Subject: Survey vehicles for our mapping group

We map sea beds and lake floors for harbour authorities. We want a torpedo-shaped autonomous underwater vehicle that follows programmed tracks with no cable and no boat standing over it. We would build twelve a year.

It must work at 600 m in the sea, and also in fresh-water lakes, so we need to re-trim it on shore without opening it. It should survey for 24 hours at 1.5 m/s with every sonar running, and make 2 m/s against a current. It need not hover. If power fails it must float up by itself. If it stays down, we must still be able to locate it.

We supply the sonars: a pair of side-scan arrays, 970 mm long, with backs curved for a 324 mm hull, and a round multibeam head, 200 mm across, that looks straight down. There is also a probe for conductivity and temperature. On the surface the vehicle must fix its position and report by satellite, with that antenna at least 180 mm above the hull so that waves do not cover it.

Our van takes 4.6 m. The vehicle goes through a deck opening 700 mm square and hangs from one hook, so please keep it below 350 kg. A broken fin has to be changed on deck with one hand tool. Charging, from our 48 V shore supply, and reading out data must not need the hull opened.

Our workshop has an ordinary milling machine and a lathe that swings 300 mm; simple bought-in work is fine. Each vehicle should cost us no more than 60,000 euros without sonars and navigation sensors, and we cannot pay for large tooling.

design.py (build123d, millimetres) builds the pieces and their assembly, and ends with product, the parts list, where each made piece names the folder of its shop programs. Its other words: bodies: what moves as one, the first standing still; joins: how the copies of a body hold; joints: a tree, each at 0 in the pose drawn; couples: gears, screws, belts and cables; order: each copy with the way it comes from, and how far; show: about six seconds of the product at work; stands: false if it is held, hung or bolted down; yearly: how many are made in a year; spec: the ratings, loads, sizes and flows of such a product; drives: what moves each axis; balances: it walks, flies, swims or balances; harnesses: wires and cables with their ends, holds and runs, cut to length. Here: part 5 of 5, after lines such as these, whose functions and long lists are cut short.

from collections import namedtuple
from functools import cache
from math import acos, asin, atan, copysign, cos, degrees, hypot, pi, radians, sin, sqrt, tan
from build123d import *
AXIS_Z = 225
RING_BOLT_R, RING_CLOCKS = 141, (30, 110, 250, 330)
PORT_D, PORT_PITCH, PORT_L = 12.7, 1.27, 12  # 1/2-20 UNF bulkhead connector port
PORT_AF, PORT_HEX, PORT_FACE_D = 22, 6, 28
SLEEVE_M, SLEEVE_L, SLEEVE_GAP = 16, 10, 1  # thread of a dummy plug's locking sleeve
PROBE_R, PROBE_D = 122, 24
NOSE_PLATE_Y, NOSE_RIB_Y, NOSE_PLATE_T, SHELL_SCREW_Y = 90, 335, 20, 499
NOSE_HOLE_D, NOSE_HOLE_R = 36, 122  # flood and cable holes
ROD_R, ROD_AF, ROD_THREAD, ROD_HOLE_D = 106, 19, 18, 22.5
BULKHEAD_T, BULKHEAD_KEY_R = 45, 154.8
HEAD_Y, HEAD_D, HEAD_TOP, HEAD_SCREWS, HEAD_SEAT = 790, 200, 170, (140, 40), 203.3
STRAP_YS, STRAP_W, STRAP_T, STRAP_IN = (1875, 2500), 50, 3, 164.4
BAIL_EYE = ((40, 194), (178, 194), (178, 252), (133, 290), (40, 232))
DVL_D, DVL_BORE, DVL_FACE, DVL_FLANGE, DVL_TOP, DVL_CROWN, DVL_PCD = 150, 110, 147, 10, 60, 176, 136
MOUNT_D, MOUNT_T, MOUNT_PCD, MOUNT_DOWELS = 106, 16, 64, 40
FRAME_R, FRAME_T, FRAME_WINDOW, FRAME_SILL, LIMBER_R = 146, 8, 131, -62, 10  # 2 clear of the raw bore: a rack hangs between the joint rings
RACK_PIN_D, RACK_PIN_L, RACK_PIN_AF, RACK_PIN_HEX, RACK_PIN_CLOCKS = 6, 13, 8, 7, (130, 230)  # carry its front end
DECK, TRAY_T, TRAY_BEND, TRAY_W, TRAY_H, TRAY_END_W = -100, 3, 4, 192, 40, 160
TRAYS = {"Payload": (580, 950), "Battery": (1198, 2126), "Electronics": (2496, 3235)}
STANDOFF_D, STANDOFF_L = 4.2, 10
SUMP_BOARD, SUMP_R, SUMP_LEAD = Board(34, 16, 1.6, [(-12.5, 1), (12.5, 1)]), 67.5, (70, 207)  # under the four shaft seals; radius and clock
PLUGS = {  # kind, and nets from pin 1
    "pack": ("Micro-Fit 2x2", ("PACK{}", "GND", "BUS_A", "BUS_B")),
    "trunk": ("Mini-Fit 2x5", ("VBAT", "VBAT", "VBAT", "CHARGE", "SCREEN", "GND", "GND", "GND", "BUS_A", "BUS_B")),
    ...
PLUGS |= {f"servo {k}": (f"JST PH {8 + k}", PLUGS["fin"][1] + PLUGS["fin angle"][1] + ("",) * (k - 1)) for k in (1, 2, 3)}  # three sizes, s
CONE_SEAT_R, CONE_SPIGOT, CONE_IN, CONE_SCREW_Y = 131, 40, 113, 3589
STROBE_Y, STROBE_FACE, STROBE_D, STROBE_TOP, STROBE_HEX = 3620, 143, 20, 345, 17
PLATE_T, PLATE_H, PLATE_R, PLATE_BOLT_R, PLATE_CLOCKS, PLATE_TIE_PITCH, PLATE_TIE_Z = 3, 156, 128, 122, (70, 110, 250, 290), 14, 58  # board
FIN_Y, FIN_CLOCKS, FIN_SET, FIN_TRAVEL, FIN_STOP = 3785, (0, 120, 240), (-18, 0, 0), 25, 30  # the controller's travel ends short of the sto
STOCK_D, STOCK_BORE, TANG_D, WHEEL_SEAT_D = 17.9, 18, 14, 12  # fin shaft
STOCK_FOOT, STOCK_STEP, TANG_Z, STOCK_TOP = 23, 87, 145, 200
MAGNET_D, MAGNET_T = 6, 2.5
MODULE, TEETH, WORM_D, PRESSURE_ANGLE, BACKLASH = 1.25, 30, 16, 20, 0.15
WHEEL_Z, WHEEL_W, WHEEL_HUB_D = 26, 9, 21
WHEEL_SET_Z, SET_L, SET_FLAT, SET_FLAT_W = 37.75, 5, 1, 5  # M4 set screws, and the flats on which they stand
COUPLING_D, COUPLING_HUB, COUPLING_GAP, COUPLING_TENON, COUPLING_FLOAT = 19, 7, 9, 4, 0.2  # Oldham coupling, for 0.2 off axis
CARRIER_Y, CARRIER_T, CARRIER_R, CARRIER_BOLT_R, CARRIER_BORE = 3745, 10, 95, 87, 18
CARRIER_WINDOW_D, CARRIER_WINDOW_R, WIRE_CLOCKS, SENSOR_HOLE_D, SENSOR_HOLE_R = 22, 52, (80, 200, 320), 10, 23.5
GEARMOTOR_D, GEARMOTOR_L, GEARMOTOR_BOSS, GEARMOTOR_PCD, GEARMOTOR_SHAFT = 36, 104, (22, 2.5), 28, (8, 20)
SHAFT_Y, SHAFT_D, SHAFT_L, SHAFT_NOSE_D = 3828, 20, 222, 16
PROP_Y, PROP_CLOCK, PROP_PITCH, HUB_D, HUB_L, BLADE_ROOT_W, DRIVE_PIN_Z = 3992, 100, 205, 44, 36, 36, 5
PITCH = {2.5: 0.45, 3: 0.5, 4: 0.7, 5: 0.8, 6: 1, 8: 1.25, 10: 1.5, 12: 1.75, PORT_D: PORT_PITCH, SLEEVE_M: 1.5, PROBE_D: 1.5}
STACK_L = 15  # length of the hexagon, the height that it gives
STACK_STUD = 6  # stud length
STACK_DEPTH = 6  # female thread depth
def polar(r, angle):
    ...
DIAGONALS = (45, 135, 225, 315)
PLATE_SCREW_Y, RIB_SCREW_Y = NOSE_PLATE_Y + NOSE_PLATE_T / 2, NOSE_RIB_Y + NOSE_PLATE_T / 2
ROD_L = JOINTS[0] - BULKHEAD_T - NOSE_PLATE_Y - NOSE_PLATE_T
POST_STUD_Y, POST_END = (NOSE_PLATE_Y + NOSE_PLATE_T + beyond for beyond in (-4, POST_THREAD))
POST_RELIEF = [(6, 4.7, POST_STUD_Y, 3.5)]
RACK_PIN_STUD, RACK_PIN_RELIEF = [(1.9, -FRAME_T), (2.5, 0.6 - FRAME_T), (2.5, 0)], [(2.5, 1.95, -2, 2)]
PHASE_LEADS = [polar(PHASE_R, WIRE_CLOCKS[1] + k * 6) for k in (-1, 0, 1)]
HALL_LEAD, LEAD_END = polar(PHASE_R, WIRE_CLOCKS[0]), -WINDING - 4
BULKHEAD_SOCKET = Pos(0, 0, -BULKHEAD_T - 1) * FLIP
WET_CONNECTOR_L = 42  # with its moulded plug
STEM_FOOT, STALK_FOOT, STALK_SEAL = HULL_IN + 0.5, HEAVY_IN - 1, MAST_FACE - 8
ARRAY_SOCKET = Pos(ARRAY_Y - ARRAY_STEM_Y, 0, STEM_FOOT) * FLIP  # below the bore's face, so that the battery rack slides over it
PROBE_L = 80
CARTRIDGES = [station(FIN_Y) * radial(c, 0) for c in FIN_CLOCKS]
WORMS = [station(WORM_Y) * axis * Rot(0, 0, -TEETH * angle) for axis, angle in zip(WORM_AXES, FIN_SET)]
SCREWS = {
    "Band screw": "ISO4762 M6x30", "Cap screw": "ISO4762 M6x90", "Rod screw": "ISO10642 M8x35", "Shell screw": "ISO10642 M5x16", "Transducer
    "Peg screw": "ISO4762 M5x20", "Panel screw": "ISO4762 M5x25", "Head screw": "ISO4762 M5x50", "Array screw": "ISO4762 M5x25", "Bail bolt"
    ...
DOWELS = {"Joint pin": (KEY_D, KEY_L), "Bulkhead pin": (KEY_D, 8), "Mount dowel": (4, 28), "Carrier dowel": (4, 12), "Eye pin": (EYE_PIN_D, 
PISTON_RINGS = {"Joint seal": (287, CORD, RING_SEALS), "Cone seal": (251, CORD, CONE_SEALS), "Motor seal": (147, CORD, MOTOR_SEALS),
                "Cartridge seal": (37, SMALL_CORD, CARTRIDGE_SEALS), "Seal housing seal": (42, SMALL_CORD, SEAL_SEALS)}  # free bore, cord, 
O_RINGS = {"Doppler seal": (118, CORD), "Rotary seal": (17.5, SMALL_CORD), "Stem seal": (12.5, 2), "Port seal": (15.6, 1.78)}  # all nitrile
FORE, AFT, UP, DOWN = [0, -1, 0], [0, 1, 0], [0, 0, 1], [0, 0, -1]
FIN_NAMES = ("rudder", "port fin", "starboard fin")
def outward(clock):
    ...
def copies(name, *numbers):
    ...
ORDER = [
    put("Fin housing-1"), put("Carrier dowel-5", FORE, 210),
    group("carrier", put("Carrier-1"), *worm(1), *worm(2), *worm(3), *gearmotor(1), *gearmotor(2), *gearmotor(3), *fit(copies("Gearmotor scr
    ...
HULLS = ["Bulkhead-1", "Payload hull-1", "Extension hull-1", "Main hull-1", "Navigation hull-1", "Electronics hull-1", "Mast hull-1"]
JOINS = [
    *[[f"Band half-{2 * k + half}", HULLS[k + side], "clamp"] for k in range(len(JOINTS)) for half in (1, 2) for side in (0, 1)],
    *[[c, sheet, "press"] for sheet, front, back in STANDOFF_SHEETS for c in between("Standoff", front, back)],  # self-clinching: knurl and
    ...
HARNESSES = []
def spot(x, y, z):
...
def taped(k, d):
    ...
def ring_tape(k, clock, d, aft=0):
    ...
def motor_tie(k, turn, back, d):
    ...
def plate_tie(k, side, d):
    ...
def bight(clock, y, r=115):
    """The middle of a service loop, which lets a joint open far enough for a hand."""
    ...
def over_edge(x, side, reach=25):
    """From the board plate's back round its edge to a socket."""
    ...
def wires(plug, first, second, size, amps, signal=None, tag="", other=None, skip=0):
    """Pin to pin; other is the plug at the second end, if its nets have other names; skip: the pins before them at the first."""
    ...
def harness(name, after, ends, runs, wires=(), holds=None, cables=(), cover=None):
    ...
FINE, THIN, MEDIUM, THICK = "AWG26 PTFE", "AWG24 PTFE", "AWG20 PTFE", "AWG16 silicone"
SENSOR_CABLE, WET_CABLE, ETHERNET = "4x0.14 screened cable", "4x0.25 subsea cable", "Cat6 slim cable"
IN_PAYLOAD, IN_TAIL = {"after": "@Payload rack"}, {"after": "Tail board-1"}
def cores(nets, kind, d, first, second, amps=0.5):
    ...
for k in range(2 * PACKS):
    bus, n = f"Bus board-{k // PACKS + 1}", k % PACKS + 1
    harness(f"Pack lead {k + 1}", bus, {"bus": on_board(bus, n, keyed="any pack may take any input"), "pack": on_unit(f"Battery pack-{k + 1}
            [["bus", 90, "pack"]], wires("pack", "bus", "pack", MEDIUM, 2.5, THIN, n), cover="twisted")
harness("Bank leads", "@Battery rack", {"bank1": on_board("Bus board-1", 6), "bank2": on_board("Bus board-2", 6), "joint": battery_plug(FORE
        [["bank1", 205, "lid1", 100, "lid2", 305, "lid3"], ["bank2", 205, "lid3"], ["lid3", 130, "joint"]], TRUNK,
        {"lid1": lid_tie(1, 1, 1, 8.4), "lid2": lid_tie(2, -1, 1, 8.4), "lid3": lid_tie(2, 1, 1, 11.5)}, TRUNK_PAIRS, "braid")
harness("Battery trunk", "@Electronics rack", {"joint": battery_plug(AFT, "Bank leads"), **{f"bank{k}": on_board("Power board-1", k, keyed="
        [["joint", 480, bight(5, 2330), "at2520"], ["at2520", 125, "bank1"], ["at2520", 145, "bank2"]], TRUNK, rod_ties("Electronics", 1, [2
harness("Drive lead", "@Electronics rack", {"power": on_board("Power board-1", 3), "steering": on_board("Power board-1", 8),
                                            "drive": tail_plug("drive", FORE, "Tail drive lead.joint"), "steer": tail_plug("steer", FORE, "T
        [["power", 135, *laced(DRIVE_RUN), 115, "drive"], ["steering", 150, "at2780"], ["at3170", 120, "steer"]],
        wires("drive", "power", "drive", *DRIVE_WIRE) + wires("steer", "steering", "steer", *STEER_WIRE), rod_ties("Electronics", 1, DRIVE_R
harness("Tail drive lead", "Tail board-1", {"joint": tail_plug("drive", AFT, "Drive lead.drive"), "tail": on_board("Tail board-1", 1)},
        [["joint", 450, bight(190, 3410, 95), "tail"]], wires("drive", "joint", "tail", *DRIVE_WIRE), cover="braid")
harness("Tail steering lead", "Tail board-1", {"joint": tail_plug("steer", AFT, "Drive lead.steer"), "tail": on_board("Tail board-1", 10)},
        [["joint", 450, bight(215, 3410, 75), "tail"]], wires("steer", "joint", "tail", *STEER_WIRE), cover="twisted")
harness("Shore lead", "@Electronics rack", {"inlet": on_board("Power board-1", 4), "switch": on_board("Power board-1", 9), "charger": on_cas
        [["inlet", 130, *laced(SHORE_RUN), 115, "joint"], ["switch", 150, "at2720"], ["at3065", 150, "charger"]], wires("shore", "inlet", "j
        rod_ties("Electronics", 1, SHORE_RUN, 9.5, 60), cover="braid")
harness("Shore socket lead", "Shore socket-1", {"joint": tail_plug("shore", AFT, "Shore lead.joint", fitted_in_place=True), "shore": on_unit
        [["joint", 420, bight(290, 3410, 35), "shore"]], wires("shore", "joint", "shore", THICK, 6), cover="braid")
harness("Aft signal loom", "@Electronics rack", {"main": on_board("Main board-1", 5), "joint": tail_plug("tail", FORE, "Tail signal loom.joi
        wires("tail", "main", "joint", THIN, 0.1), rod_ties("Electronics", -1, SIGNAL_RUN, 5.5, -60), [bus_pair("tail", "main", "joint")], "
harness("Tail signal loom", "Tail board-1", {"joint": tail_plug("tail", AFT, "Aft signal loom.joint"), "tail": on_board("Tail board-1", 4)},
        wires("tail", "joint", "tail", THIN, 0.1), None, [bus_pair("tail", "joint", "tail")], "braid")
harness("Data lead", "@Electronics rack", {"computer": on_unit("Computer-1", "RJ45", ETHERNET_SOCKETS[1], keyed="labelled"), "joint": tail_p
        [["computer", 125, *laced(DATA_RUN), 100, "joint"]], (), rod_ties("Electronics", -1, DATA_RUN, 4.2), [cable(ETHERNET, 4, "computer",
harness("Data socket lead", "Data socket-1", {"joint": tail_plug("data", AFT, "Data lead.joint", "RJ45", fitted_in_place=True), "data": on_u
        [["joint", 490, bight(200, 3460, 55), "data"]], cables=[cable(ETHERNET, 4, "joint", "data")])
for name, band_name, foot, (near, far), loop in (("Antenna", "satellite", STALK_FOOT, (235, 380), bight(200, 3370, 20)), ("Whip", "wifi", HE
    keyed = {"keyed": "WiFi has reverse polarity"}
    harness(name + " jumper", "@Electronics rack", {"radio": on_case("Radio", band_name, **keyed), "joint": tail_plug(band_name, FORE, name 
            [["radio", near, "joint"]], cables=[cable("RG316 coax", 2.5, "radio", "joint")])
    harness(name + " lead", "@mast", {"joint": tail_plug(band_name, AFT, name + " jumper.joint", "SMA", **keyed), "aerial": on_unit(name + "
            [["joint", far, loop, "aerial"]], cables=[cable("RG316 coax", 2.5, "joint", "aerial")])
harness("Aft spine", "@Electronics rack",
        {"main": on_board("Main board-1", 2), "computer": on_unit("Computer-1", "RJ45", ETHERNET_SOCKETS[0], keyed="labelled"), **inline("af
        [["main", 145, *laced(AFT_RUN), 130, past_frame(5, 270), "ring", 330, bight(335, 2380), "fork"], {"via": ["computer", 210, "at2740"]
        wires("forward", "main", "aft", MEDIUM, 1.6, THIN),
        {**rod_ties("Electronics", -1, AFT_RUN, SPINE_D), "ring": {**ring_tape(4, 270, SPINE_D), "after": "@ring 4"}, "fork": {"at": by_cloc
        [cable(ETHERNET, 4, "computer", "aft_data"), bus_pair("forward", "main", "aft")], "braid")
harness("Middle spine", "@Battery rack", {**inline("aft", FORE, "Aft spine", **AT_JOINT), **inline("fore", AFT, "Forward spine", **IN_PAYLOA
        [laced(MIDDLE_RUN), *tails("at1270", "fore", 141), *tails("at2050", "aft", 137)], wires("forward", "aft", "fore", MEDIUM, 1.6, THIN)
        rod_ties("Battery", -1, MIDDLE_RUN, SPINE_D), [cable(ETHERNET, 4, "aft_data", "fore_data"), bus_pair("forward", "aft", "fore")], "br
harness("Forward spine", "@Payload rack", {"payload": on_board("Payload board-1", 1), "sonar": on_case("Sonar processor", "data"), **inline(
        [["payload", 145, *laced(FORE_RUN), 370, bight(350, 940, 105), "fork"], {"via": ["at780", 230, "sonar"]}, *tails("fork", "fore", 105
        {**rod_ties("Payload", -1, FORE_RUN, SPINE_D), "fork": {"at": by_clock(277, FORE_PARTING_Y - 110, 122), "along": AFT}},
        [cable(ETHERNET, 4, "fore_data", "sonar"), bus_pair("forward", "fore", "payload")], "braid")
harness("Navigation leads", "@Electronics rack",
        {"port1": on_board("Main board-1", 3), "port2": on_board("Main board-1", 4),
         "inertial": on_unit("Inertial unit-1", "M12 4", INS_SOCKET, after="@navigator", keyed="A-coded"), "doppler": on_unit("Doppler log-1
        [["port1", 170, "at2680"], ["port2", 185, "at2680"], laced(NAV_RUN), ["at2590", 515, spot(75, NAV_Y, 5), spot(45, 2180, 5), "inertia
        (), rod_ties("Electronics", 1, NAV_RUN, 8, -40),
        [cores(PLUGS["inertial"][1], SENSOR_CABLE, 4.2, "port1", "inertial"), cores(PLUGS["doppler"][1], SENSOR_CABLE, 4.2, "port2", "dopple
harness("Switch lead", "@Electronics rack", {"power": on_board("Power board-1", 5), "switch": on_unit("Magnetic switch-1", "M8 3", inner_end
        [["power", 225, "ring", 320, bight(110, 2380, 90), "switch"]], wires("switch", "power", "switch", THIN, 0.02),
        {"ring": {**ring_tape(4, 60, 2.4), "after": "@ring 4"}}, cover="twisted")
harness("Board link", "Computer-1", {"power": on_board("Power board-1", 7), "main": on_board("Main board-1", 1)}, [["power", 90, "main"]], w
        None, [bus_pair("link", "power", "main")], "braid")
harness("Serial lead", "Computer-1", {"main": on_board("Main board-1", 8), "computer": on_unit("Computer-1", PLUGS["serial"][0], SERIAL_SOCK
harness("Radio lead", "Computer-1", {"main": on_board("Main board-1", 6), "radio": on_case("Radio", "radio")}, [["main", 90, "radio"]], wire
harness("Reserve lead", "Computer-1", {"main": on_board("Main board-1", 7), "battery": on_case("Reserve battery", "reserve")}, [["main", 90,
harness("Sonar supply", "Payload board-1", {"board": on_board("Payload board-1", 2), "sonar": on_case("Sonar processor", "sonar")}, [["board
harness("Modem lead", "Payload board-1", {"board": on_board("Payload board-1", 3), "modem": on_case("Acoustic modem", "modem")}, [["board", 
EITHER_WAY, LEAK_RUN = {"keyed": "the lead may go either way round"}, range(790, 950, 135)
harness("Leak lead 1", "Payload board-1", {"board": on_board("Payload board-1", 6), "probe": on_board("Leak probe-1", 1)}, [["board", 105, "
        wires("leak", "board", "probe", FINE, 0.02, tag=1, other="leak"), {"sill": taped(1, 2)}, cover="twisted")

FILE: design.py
harness("Leak lead 2", "@Battery rack", {"board": on_board("Payload board-1", 7, **IN_PAYLOAD, **EITHER_WAY), "probe": on_board("Leak probe-2", 1, **EITHER_WAY)}, [["board", 220, *laced(LEAK_RUN), 510, bight(300, 1070, 55), "probe"]],
        wires("leak", "board", "probe", FINE, 0.02, tag=2, other="leak"), rod_ties("Payload", 1, LEAK_RUN, 2, -60), cover="twisted")
harness("Leak lead 3", "Computer-1", {"board": on_board("Power board-1", 6), "probe": on_board("Leak probe-3", 1)}, [["board", 85, "sill", 75, "probe"]],
        wires("leak", "board", "probe", FINE, 0.02, tag=3, other="leak"), {"sill": taped(5, 2)}, cover="twisted")

harness("Water lead", "@Payload rack", {"board": on_board("Payload board-1", 4), "bulkhead": on_unit("Wet connector-1", "M8 4", BULKHEAD_SOCKET, keyed="A-coded")},
        [["board", 330, spot(14, 700, 20), spot(22, 650, 70), "bulkhead"]], wires("water", "board", "bulkhead", THIN, 0.05), cover="twisted")
harness("Depth lead", "@Payload rack", {"board": on_board("Payload board-1", 5), "bulkhead": on_unit("Pressure sensor-1", "M8 4", BULKHEAD_SOCKET, keyed="D-coded")},
        [["board", 290, spot(60, 710, -20), spot(80, 660, 15), "bulkhead"]], wires("depth", "board", "bulkhead", THIN, 0.02), cover="twisted")
PING, TRANSDUCER = ("PING", "PING_RETURN", "ECHO", "ECHO_RETURN"), ("PING", "PING_RETURN", "SCREEN")
MULTIBEAM = ("HEAD_24V", "GND", "HEAD_TX+", "HEAD_TX-", "HEAD_RX+", "HEAD_RX-")
harness("Transducer lead", "@Payload rack", {"modem": on_case("Acoustic modem", "transducer"), "bulkhead": on_unit("Transducer connector-1", "M8 3", BULKHEAD_SOCKET)},
        [["modem", 340, spot(-55, 680, 75), "bulkhead"]], cables=[cores(TRANSDUCER, SENSOR_CABLE, 4.2, "modem", "bulkhead")])
harness("Wet probe lead", "@nose plate", {"probe": on_unit("Water probe-1", "mould", Pos(0, 0, PROBE_L)), "bulkhead": on_unit("Wet connector-1", "mould", Pos(0, 0, WET_CONNECTOR_L))},
        [["probe", 290, spot(0, RIB_SCREW_Y, NOSE_HOLE_R), "bulkhead"]], cables=[cores(PLUGS["water"][1], WET_CABLE, 6, "probe", "bulkhead", 0.05)])
harness("Wet transducer lead", "@nose rib", {"transducer": on_unit("Modem transducer-1", "mould", inner_end(0)), "bulkhead": on_unit("Transducer connector-1", "mould", Pos(0, 0, WET_CONNECTOR_L))},
        [["transducer", 185, "bulkhead"]], cables=[cores(TRANSDUCER, WET_CABLE, 6, "transducer", "bulkhead")])
harness("Head lead", "@sonar head", {"head": on_unit("Sonar head-1", "lead", inner_end(STEM_FOOT)), "sonar": on_case("Sonar processor", "head")},
        [["head", 300, spot(0, HEAD_Y, DECK), "sonar"]], cables=[cores(MULTIBEAM, "6x0.14 screened twisted-pair cable", 5, "head", "sonar", 0.65)])
for k, (side, last) in enumerate((("port", 160), ("starboard", 205)), 1):
    harness(f"Array lead {k}", "@ring 2", {"array": on_unit(f"Side scan array-{k}", "M8 4", ARRAY_SOCKET, keyed="by its side"), "sonar": on_case("Sonar processor", side, keyed="by its side", **IN_PAYLOAD)},
            [["array", 520, spot((3 - 2 * k) * 65, TRAYS["Battery"][0], -30), bight((3 - 2 * k) * 165, 1080, 90), "ring", last, "sonar"]], (), {"ring": {**ring_tape(1, 65 if k == 1 else 20, 4.4), **IN_PAYLOAD}},
            [cores(PING, SENSOR_CABLE, 4.2, "array", "sonar")])  # unplugged at the stem, through the front frame's window, before the battery rack is drawn

harness("Phase leads", "@thruster", {"stator": on_unit("Stator-1", "lead", Pos(*PHASE_LEADS[1]) * Rot(0, 0, WIRE_CLOCKS[1] + 90) * inner_end(LEAD_END), pitch=3.6), "board": on_board("Tail board-1", 2, **IN_TAIL)},
        [["stator", 160, *[by_clock(WIRE_CLOCKS[1], y, CARRIER_WINDOW_R) for y in (FIN_Y, CARRIER_Y)], "motor", 170, "plate", 160, *over_edge(3, -1, 40), "board"]], wires("phases", "board", "stator", "AWG14 silicone", 14),
        {"motor": motor_tie(2, 130, 10, 8), "plate": plate_tie(0, -1, 8)})
harness("Hall lead", "@thruster", {"stator": on_unit("Stator-1", "lead", Pos(*HALL_LEAD) * Rot(0, 0, WIRE_CLOCKS[0] + 90) * inner_end(LEAD_END), pitch=1.2), "board": on_board("Tail board-1", 3, **IN_TAIL)},
        [["stator", 155, *[by_clock(WIRE_CLOCKS[0], y, CARRIER_WINDOW_R) for y in (FIN_Y, CARRIER_Y)], "motor", 190, "plate", 142, *over_edge(56, -1), "board"]], wires("hall", "board", "stator", FINE, 0.02),
        {"motor": motor_tie(1, 130, 5, 2.6), "plate": plate_tie(4, -1, 2.6)}, cover="twisted")
for k, (clock, (slot, from_motor, from_case)) in enumerate(zip(FIN_CLOCKS, ((0, 65, 135), (3, 125, 160), (-3, 75, 150))), 1):
    harness(f"Fin lead {k}", "Post screw-2", {"motor": on_unit(f"Gearmotor-{k}", PLUGS["fin"][0], Rot(0, 0, 90) * inner_end(-GEARMOTOR_L - 5)), "sensor": on_board(f"Fin sensor board-{k}", 1),
                                              "servo": on_board("Tail board-1", 5 + k, **IN_TAIL)},
            [["motor", from_motor, "plate"], ["sensor", 100, by_clock(clock, CARRIER_Y, SENSOR_HOLE_R), "case", from_case, "plate"],
             ["plate", 115, *over_edge(slot * PLATE_TIE_PITCH, 1), "servo"]],
            wires("fin", "servo", "motor", THIN, 1.5, FINE, k) + wires("fin angle", "servo", "sensor", FINE, 0.02, tag=k, other="angle", skip=6), {"case": motor_tie(k, -105, 40, 2), "plate": plate_tie(slot, 1, 3.8)})
harness("Leak lead 4", "Post screw-2", {"probe": on_board("Tail probe-1", 1, **EITHER_WAY), "board": on_board("Tail board-1", 9, **IN_TAIL, **EITHER_WAY)},
        [["probe", 140, by_clock(SUMP_LEAD[1], CARRIER_Y, SUMP_LEAD[0]), "motor", 150, "plate", 108, *over_edge(-42, -1), "board"]], wires("sump", "board", "probe", FINE, 0.02),
        {"motor": motor_tie(3, -50, 25, 2), "plate": plate_tie(-3, -1, 2)}, cover="twisted")
harness("Strobe lead", "Tail board-1", {"strobe": on_unit("Strobe-1", "lead", inner_end(CONE_IN - STROBE_FACE - 1), pitch=1.5), "board": on_board("Tail board-1", 5)},
        [["strobe", 115, "plate", 115, *over_edge(-62, 1), "board"]], wires("strobe", "board", "strobe", THIN, 0.1), {"plate": plate_tie(-4, 1, 2.2)}, cover="twisted")


# ================================================================ the product
def made(material, finish, *names):
    return {name: {"folder": name.lower().replace(" ", "_"), "material": material, "finish": finish} for name in names}


def bought(name, material, finish, grams, *threads):
    return {"bought": name, "material": material, "finish": finish, "grams": grams, **({"threads": list(threads)} if threads else {})}


def thread(male, d, start, end, at=(0, 0), pitch=None):
    return {"male": male, "d": d, "pitch": pitch or PITCH[d], "from": [*at, start], "to": [*at, end]}


def set_screw_thread(z, inner, outer):
    return {"male": False, "d": 4, "pitch": PITCH[4], "from": [outer, 0, z], "to": [inner, 0, z]}


ALUMINIUM, SHEET, STAINLESS = "aluminium 6061-T6", "aluminium 5052-H32", "stainless steel 316"
YELLOW, YELLOW_PLASTIC, RED = "#d8c020 paint", "#d8c020 plastic", "#c8281e paint"
A4 = {"material": STAINLESS, "finish": "stainless steel"}
PORT_THREAD = thread(True, PORT_D, 0, -PORT_L)
SOCKET_THREAD, SLEEVE_THREAD = thread(True, SLEEVE_M, PORT_HEX, PORT_HEX + SLEEVE_L), thread(False, SLEEVE_M, SLEEVE_GAP, SLEEVE_L)
GEARMOTOR = "planetary gear motor 36 mm, 24 V, 19:1, 300 rpm, 0.6 N m, encoder"
TORQUE_MOTOR = "frameless torque motor 115 x 25, bore 72, 4.3 N m, Hall sensors, wound for 30 V, 1000 rpm, 500 W"
FACE_SEAL, THRUST = "balanced mechanical face seal 20 x 35, carbon on ceramic, 70 bar", "angular contact ball bearing 7204, 20 x 47 x 14"
FIN_THRUST = "angular contact ball bearing 7202, 15 x 35 x 11, 40 degrees, sealed, C0 4.4 kN"
COUPLING = "Oldham coupling 19 x 23, bores 8, M4 set screws, 1.7 N m"
PIECES = {
    **made(ALUMINIUM, YELLOW, "Payload hull", "Extension hull", "Main hull", "Navigation hull", "Electronics hull", "Mast hull", "Fin housing", "Motor housing", "Seal housing"),
    **made(ALUMINIUM, "black anodised", "Band half", "Joint ring", "Bulkhead", "Nose plate", "Nose rod", "Fin cartridge"),
    **made(ALUMINIUM, "aluminium", "Rack frame", "Payload rod", "Battery rod", "Electronics rod", "Inertial mount", "Carrier", "Carrier post", "Carrier bridge", "Bearing spacer", "Motor end plate", "Rotor hub"),
    **made(SHEET, "aluminium", "Payload tray", "Battery tray", "Electronics tray", "Battery lid", "Board plate"),
    **made(STAINLESS, "stainless steel", "Bail", "Strap", "Tow post", "Propeller shaft"),
    **made("acetal (POM)", "black plastic", "Nose cap", "Nose rib", "Tray rail"), **made("acetal (POM)", YELLOW_PLASTIC, "Fairing peg"),
    **made("ASA", YELLOW_PLASTIC, "Port shell", "Starboard shell", "Lower shell", "Lower port shell"), **made("HDPE", YELLOW_PLASTIC, "Fairing"),
    **made("PA12", YELLOW, "Hatch", "Spinner"), **made("PA12", RED, "Mast", "Mast cap"), **made("PA12", "black plastic", "Fin", "Propeller", "Side panel", "Head saddle"),
    **made("rubber EPDM", "black rubber", "Strap liner"), **made("foam", "black rubber", "Battery pad"), **made("foam", "white plastic", "Foam block"), **made("brass C360", "brass", "Trim bar"),
    **made("titanium grade 2", "titanium", "Fin shaft"), **made("alloy steel 42CrMo4", "steel", "Worm"), **made(STAINLESS, "stainless steel", "Rack pin"),
    **made("FR4", "green plastic", "Bus board", "Power board", "Main board", "Payload board", "Tail board", "Fin sensor board", "Leak probe", "Tail probe"), **made(STAINLESS, "stainless steel", "Ear plate", "Strap shim"),
    **made(ALUMINIUM, "black anodised", "Transducer bracket"), **made(ALUMINIUM, YELLOW, "Keel rail"), **made(STAINLESS, YELLOW, "Trim weight"),
    **made("acetal (POM)", "black plastic", "Payload rail", "Electronics rail"), **made(ALUMINIUM, "aluminium", "Motor lantern"), **made(STAINLESS, "stainless steel", "Bail saddle"),
    **{name: {"bought": size, **A4} for name, size in SCREWS.items()},
    **{name: {"bought": f"ISO2338 {d}x{length}", **A4} for name, (d, length) in DOWELS.items()},
    **{name: {"bought": f"ORING {bore}x{cord}"} for name, (bore, cord) in O_RINGS.items()},
    **{name: bought(f"nitrile sealing ring ISO 3601, {bore} x {cord}, 70 Shore A", "rubber NBR", "black rubber", round(0.003 * (bore + cord) * cord**2, 1)) for name, (bore, cord, _) in PISTON_RINGS.items()},
    **{f"{name} bearing {side}": {"bought": f"BEARING {size}"} for name, size in (("Worm", 6801), ("Fin", 6202), ("Front", 6002)) for side in ("inner", "outer")},
    "Bail nut": {"bought": "ISO7040 M10", **A4}, "Propeller nut": {"bought": "ISO7040 M12", **A4}, "Propeller washer": {"bought": "ISO7089 M12", **A4}, "Cap washer": {"bought": "ISO7089 M6", **A4},
    "Tow nut": {"bought": "ISO7040 M12", **A4}, "Tow washer": {"bought": "ISO7089 M12", **A4},
    "Thrust washer": {"bought": "ISO7089 M16", **A4}, "Standoff": {"bought": f"STANDOFF M3x{STANDOFF_L}"}, "Sensor magnet": {"bought": f"MAGNET {MAGNET_D}x{MAGNET_T}"},  # magnetised across
    "Thrust bearing inner": bought(THRUST, "bearing steel 100Cr6", "steel", 35), "Thrust bearing outer": bought(THRUST, "bearing steel 100Cr6", "steel", 75),
    "Fin thrust bearing inner": bought(FIN_THRUST, "bearing steel 100Cr6", "steel", 15), "Fin thrust bearing outer": bought(FIN_THRUST, "bearing steel 100Cr6", "steel", 30),
    "Worm wheel": bought("throated worm wheel, module 1.25, 30 teeth, for a 16 mm single-start right-hand worm, bore 12 H7 with keyway and M4 hole", "phosphor bronze", "bronze", 100,
                         set_screw_thread(WHEEL_SET_Z - WHEEL_Z, -WHEEL_SEAT_D / 2, -WHEEL_HUB_D / 2)),
    "Wheel key": bought("parallel key DIN6885 A 4 x 4 x 14, steel C45", "steel C45", "steel", 1.6),
    "Coupling hub": bought(COUPLING, "aluminium", "aluminium", 4.7, set_screw_thread(-COUPLING_HUB / 2, GEARMOTOR_SHAFT[0] / 2, COUPLING_D / 2)), "Coupling disc": bought(COUPLING, "acetal (POM)", "black plastic", 2.6),
    "Worm shim": bought("outer-ring shim for a 6801 bearing, 18 x 20.8, from a set of 0.3 to 0.7", "spring steel", "steel", 0.3),
    "Circlip": {**bought("bore circlip DIN 472 35 x 1.5, groove 37 x 1.6", "spring steel", "blackened steel", 3.5), "flexible": True},
    "Shaft nut": bought("self-locking shaft nut M20x1, 32 x 6", "steel", "steel", 22, thread(False, SHAFT_D, 0, 6, pitch=1)),
    "Diamond pin": bought("shouldered diamond locating pin, press-fit shank 4 m6 x 5, collar 6 x 2, head 3.97 x 5, stainless", "stainless steel 304", "stainless steel", 1.2),
    "Shaft key": bought("parallel key DIN6885 A 6 x 6 x 20, steel C45", "steel C45", "steel", 5.3),
    "Nose eye": bought("eye bolt DIN580 M16, 700 kg, stainless A4, cross-drilled with its post", STAINLESS, "stainless steel", 270, thread(True, 16, 0, -27, pitch=2)),
    "Stack spacer": bought("male-female hexagon standoff M3 x 15 + 6, 5.5 across flats, brass", "brass", "brass", 3.34, thread(True, 3, -0.75, -STACK_STUD), thread(False, 3, STACK_L, STACK_L - STACK_DEPTH)),
    "Gearmotor": bought(GEARMOTOR, "steel", "grey zinc steel", 380, *[thread(False, 3, 0, -7, polar(GEARMOTOR_PCD / 2, c)) for c in DIAGONALS]),
    "Gearmotor shaft": bought(GEARMOTOR, "steel C45", "steel", 11),
    "Stator": bought(TORQUE_MOTOR, "laminated silicon steel", "copper", 924), "Rotor": bought(TORQUE_MOTOR, "steel ring with neodymium magnets", "nickel", 367),
    "Seal seat": bought(FACE_SEAL, "ceramic", "white plastic", 16), "Seal head": bought(FACE_SEAL, STAINLESS, "stainless steel", 75),
    "Wet connector": bought("wet-mate bulkhead connector with moulded plug, 4 pins, 1/2-20 UNF, 300 V 10 A", "rubber CR on stainless steel 316", "black rubber", 90, PORT_THREAD),  # the plug pulls off; one piece
    "Transducer connector": bought("wet-mate bulkhead connector with moulded plug, 3 pins, 1/2-20 UNF, 300 V 10 A", "rubber CR on stainless steel 316", "black rubber", 90, PORT_THREAD),  # likewise
    "Pressure sensor": bought("depth sensor 100 bar, RS-485, 12 V 0.1 W, 1/2-20 UNF", "titanium", "titanium", 90, PORT_THREAD),
    "Vacuum port": bought("vacuum port with sealed cap, 1/2-20 UNF", STAINLESS, "stainless steel", 70, PORT_THREAD),
    "Relief valve": bought("subsea pressure relief valve, opens outward at 0.3 bar, reseats, tight to 1000 m, 1/2-20 UNF", "titanium", "titanium", 45, PORT_THREAD),

    "Magnetic switch": bought("through-hull switch, detented magnet knob, two reeds that close for on, 100 V 0.5 A, 1/2-20 UNF", "titanium", RED, 30, PORT_THREAD),  # the knob turns; one piece
    "Shore socket": bought("wet-mate bulkhead connector, 2 pins, 300 V 20 A, 1/2-20 UNF", "titanium", "black plastic", 45, PORT_THREAD, SOCKET_THREAD),
    "Shore plug": bought("dummy plug with locking sleeve, 2 pins", "acetal (POM)", "black plastic", 35, SLEEVE_THREAD),
    "Data socket": bought("wet-mate Ethernet bulkhead connector, 1/2-20 UNF", "titanium", "black plastic", 35, PORT_THREAD, SOCKET_THREAD),
    "Data plug": bought("dummy plug with locking sleeve, 8 pins", "acetal (POM)", "black plastic", 10, SLEEVE_THREAD),
    "Whip": bought("subsea whip antenna 2.4 GHz, 1/2-20 UNF", "glass-epoxy", "#d8d8d0 plastic", 80, PORT_THREAD),
    "Strobe": bought("subsea LED recovery strobe 6 to 9 V 0.5 W, 1/2-20 UNF", "acetal (POM)", "black plastic", 160, PORT_THREAD),
    "Antenna": bought("potted GPS and Iridium antenna on a sealed stalk, 600 m", "epoxy", "grey plastic", 230),
    "Side scan array": bought("side-scan sonar transducer array 120/410 kHz, 970 mm, for a 324 mm hull", "piezo ceramic in epoxy", "#45484e plastic", 4600),
    "Sonar head": bought("multibeam sonar head 400 kHz with its beamformer, Ethernet, 24 V 15 W, 200 mm, 600 m", "piezo ceramic in epoxy", "#3a1014 plastic", 4200),
    "Sonar processor": bought("side-scan processor and sonar logger, with a supply and Ethernet port for a multibeam head, 24 V 15 W", "aluminium", "blue paint", 1300),
    "Acoustic modem": bought("acoustic modem 20 to 30 kHz, RS-232, 24 V 8 W", "aluminium", "grey paint", 500),
    "Modem transducer": bought("acoustic modem transducer 25 kHz with moulded lead", "piezo ceramic in epoxy", "black plastic", 480),
    "Water probe": bought("conductivity and temperature probe, RS-232, 12 V 0.5 W, M24x1.5", "titanium", "#b0402c plastic", 350, thread(True, PROBE_D, 0, 2 - NOSE_PLATE_T)),
    "Radio": bought("GPS receiver, Iridium modem and WiFi radio, two RS-232 ports, 6 to 9 V 2 W", "aluminium", "black paint", 350),
    "Reserve battery": bought("lithium-ion battery 2S3P 7.2 V 8 Ah with protection, charger and thermistor", "lithium-ion cells in ABS", "blue plastic", 380),
    "Charger": bought("DC-DC lithium-ion charger for 8 cells in series, 36 to 60 V in, 8 A up to 33.6 V, ends at 0.5 A, cooled by its base", "aluminium", "black anodised", 550),
    "Transponder": bought("emergency acoustic transponder 20 to 30 kHz with its own lithium cell and water switch, 90 days, 6000 m", "aluminium", "black anodised", 230),
    "Battery pack": bought("lithium-ion battery pack 8S8P 29 V 24 Ah 696 Wh with protection, thermistor and RS-485", "lithium-ion cells in ABS", "blue plastic", 4000),
    "Computer": bought("PC/104 computer, two Ethernet and six serial ports, 5 V 7 W", "FR4", "dark green plastic", 140),
    "Doppler log": bought("Doppler velocity log 600 kHz, four beams, RS-232, 24 V 5 W, 600 m", "titanium", "#1f7f78 paint", 2600, *[thread(False, 5, DVL_TOP, DVL_TOP + 11, polar(MOUNT_PCD / 2, c)) for c in range(0, 360, 90)]),
    "Inertial unit": bought("fibre-optic inertial navigation unit, RS-232, 24 V 12 W", "aluminium", "grey paint", 1300),
    "Anode": bought("zinc disc anode 50 x 14 for M6", "zinc", "zinc", 180), "Strip anode": bought("zinc strip anode 90 x 20 x 12 for two M5", "zinc", "zinc", 135),
    "Button anode": bought("zinc button anode 24 x 8 for M5", "zinc", "zinc", 22),
}
PIECES["Nose rod"]["threads"] = [thread(True, 10, ROD_L + 3, ROD_L + ROD_THREAD)]
PIECES["Bulkhead"]["threads"] = [thread(False, 10, -BULKHEAD_T, ROD_THREAD + 3 - BULKHEAD_T, polar(ROD_R, c)) for c in DIAGONALS]
PIECES["Tow post"]["threads"] = [thread(True, 12, sum(POST_RELIEF[0][2:]), POST_END)]
PIECES["Rack pin"]["threads"] = [thread(True, 5, RACK_PIN_RELIEF[0][2], -FRAME_T)]
PIECES["Rack frame"]["threads"] = [thread(False, 5, 0, FRAME_T, polar(RING_BOLT_R, c)) for c in RACK_PIN_CLOCKS]

BODIES = {"hull": HULLS, "propeller": [c for name in ("Propeller shaft", "Shaft key", "Shaft nut", "Rotor hub", "Rotor", "Thrust bearing inner", "Front bearing inner", "Seal head", "Drive pin", "Propeller",
                                                      "Thrust washer", "Propeller washer", "Propeller nut", "Spinner", "Spinner screw") for c in copies(name)]}
AXES = [{"name": "propeller", "type": "hinge", "on": "hull", "moves": "propeller", "at": [0, PROP_Y, AXIS_Z], "axis": FORE}]
DRIVES = [{"joint": "propeller", "by": ["Stator-1", "Rotor-1"], "rated": 4.3, "peak": 10, "speed": 6000, "brake": False}]
COUPLES = []
for k, (name, clock, angle) in enumerate(zip(FIN_NAMES, FIN_CLOCKS, FIN_SET), 1):
    BODIES[name] = [f"{piece}-{k}" for piece in ("Fin", "Fin shaft", "Worm wheel", "Wheel key", "Wheel set screw", "Stop pin", "Sensor magnet")] + copies("Fin screw", 3 * k - 2, 3 * k - 1, 3 * k) + copies("Fin bearing inner", k) + copies("Fin thrust bearing inner", k)
    BODIES[name + " worm"] = [f"{piece}-{k}" for piece in ("Worm", "Gearmotor shaft", "Coupling disc")] + [c for piece in ("Worm bearing inner", "Coupling hub", "Worm set screw") for c in copies(piece, 2 * k - 1, 2 * k)]
    AXES += [{"name": name, "type": "hinge", "on": "hull", "moves": name, "at": (CARTRIDGES[k - 1] * Pos(0, 0, STOCK_STEP)).position, "axis": outward(clock), "range": [-FIN_TRAVEL - angle, FIN_TRAVEL - angle]},
             {"name": name + " worm", "type": "hinge", "on": "hull", "moves": name + " worm", "at": WORMS[k - 1].position, "axis": AFT}]
    COUPLES.append({"follows": name + " worm", "drive": name, "ratio": -TEETH, "between": [f"Worm-{k}", f"Worm wheel-{k}"]})
    DRIVES.append({"joint": name, "by": [f"Gearmotor-{k}", f"Gearmotor shaft-{k}"], "rated": 2, "peak": 8, "speed": 60, "brake": False})  # peak: 0.6 N m x 30 x 45%; the worm locks itself

product = {
    "name": "REMUS 600 autonomous underwater vehicle",
    "yearly": 12,
    "pieces": PIECES, "bodies": BODIES, "joins": JOINS, "joints": AXES, "couples": COUPLES, "drives": DRIVES, "order": ORDER, "harnesses": HARNESSES,
    "balances": True,  # it swims
    "stands": False,  # out of the water it hangs by its bail, or lies in a cradle
    "show": [{"move": {"propeller": 540, "rudder": -FIN_SET[0]}, "seconds": 1, "steady": True},
             {"move": {"propeller": 1260, "port fin": FIN_TRAVEL, "starboard fin": -FIN_TRAVEL}, "seconds": 1.2, "steady": True},
             {"move": {"propeller": 1980, "port fin": -FIN_TRAVEL, "starboard fin": FIN_TRAVEL}, "seconds": 1.2, "steady": True},
             {"move": {"propeller": 2700, "rudder": FIN_TRAVEL - FIN_SET[0], "port fin": -12, "starboard fin": -12}, "seconds": 1.2, "steady": True},
             {"move": {"propeller": 3420, "rudder": -FIN_TRAVEL - FIN_SET[0], "port fin": 12, "starboard fin": 12}, "seconds": 1.2, "steady": True},
             {"move": {"propeller": 3780, "rudder": 0, "port fin": 0, "starboard fin": 0}, "seconds": 0.6, "steady": True}],
    "spec": {"grams": 285000,
             "volts": 29, "watts": 215, "run_hours": 24,  # at survey speed
             "ip": 68,  # 600 m of sea water, 60 bar from outside
             "loads": [{"on": "Bail-1", "newtons": 3000, "way": UP, "at": spot(0, STRAP_YS[0] + BAIL_EYE[3][0], BAIL_EYE[3][1])},  # its weight on the sling
                       {"on": "Fin-1", "newtons": 70, "way": [1, 0, 0], "at": spot(0, FIN_Y, STOCK_TOP)}]},  # full rudder at top speed
}
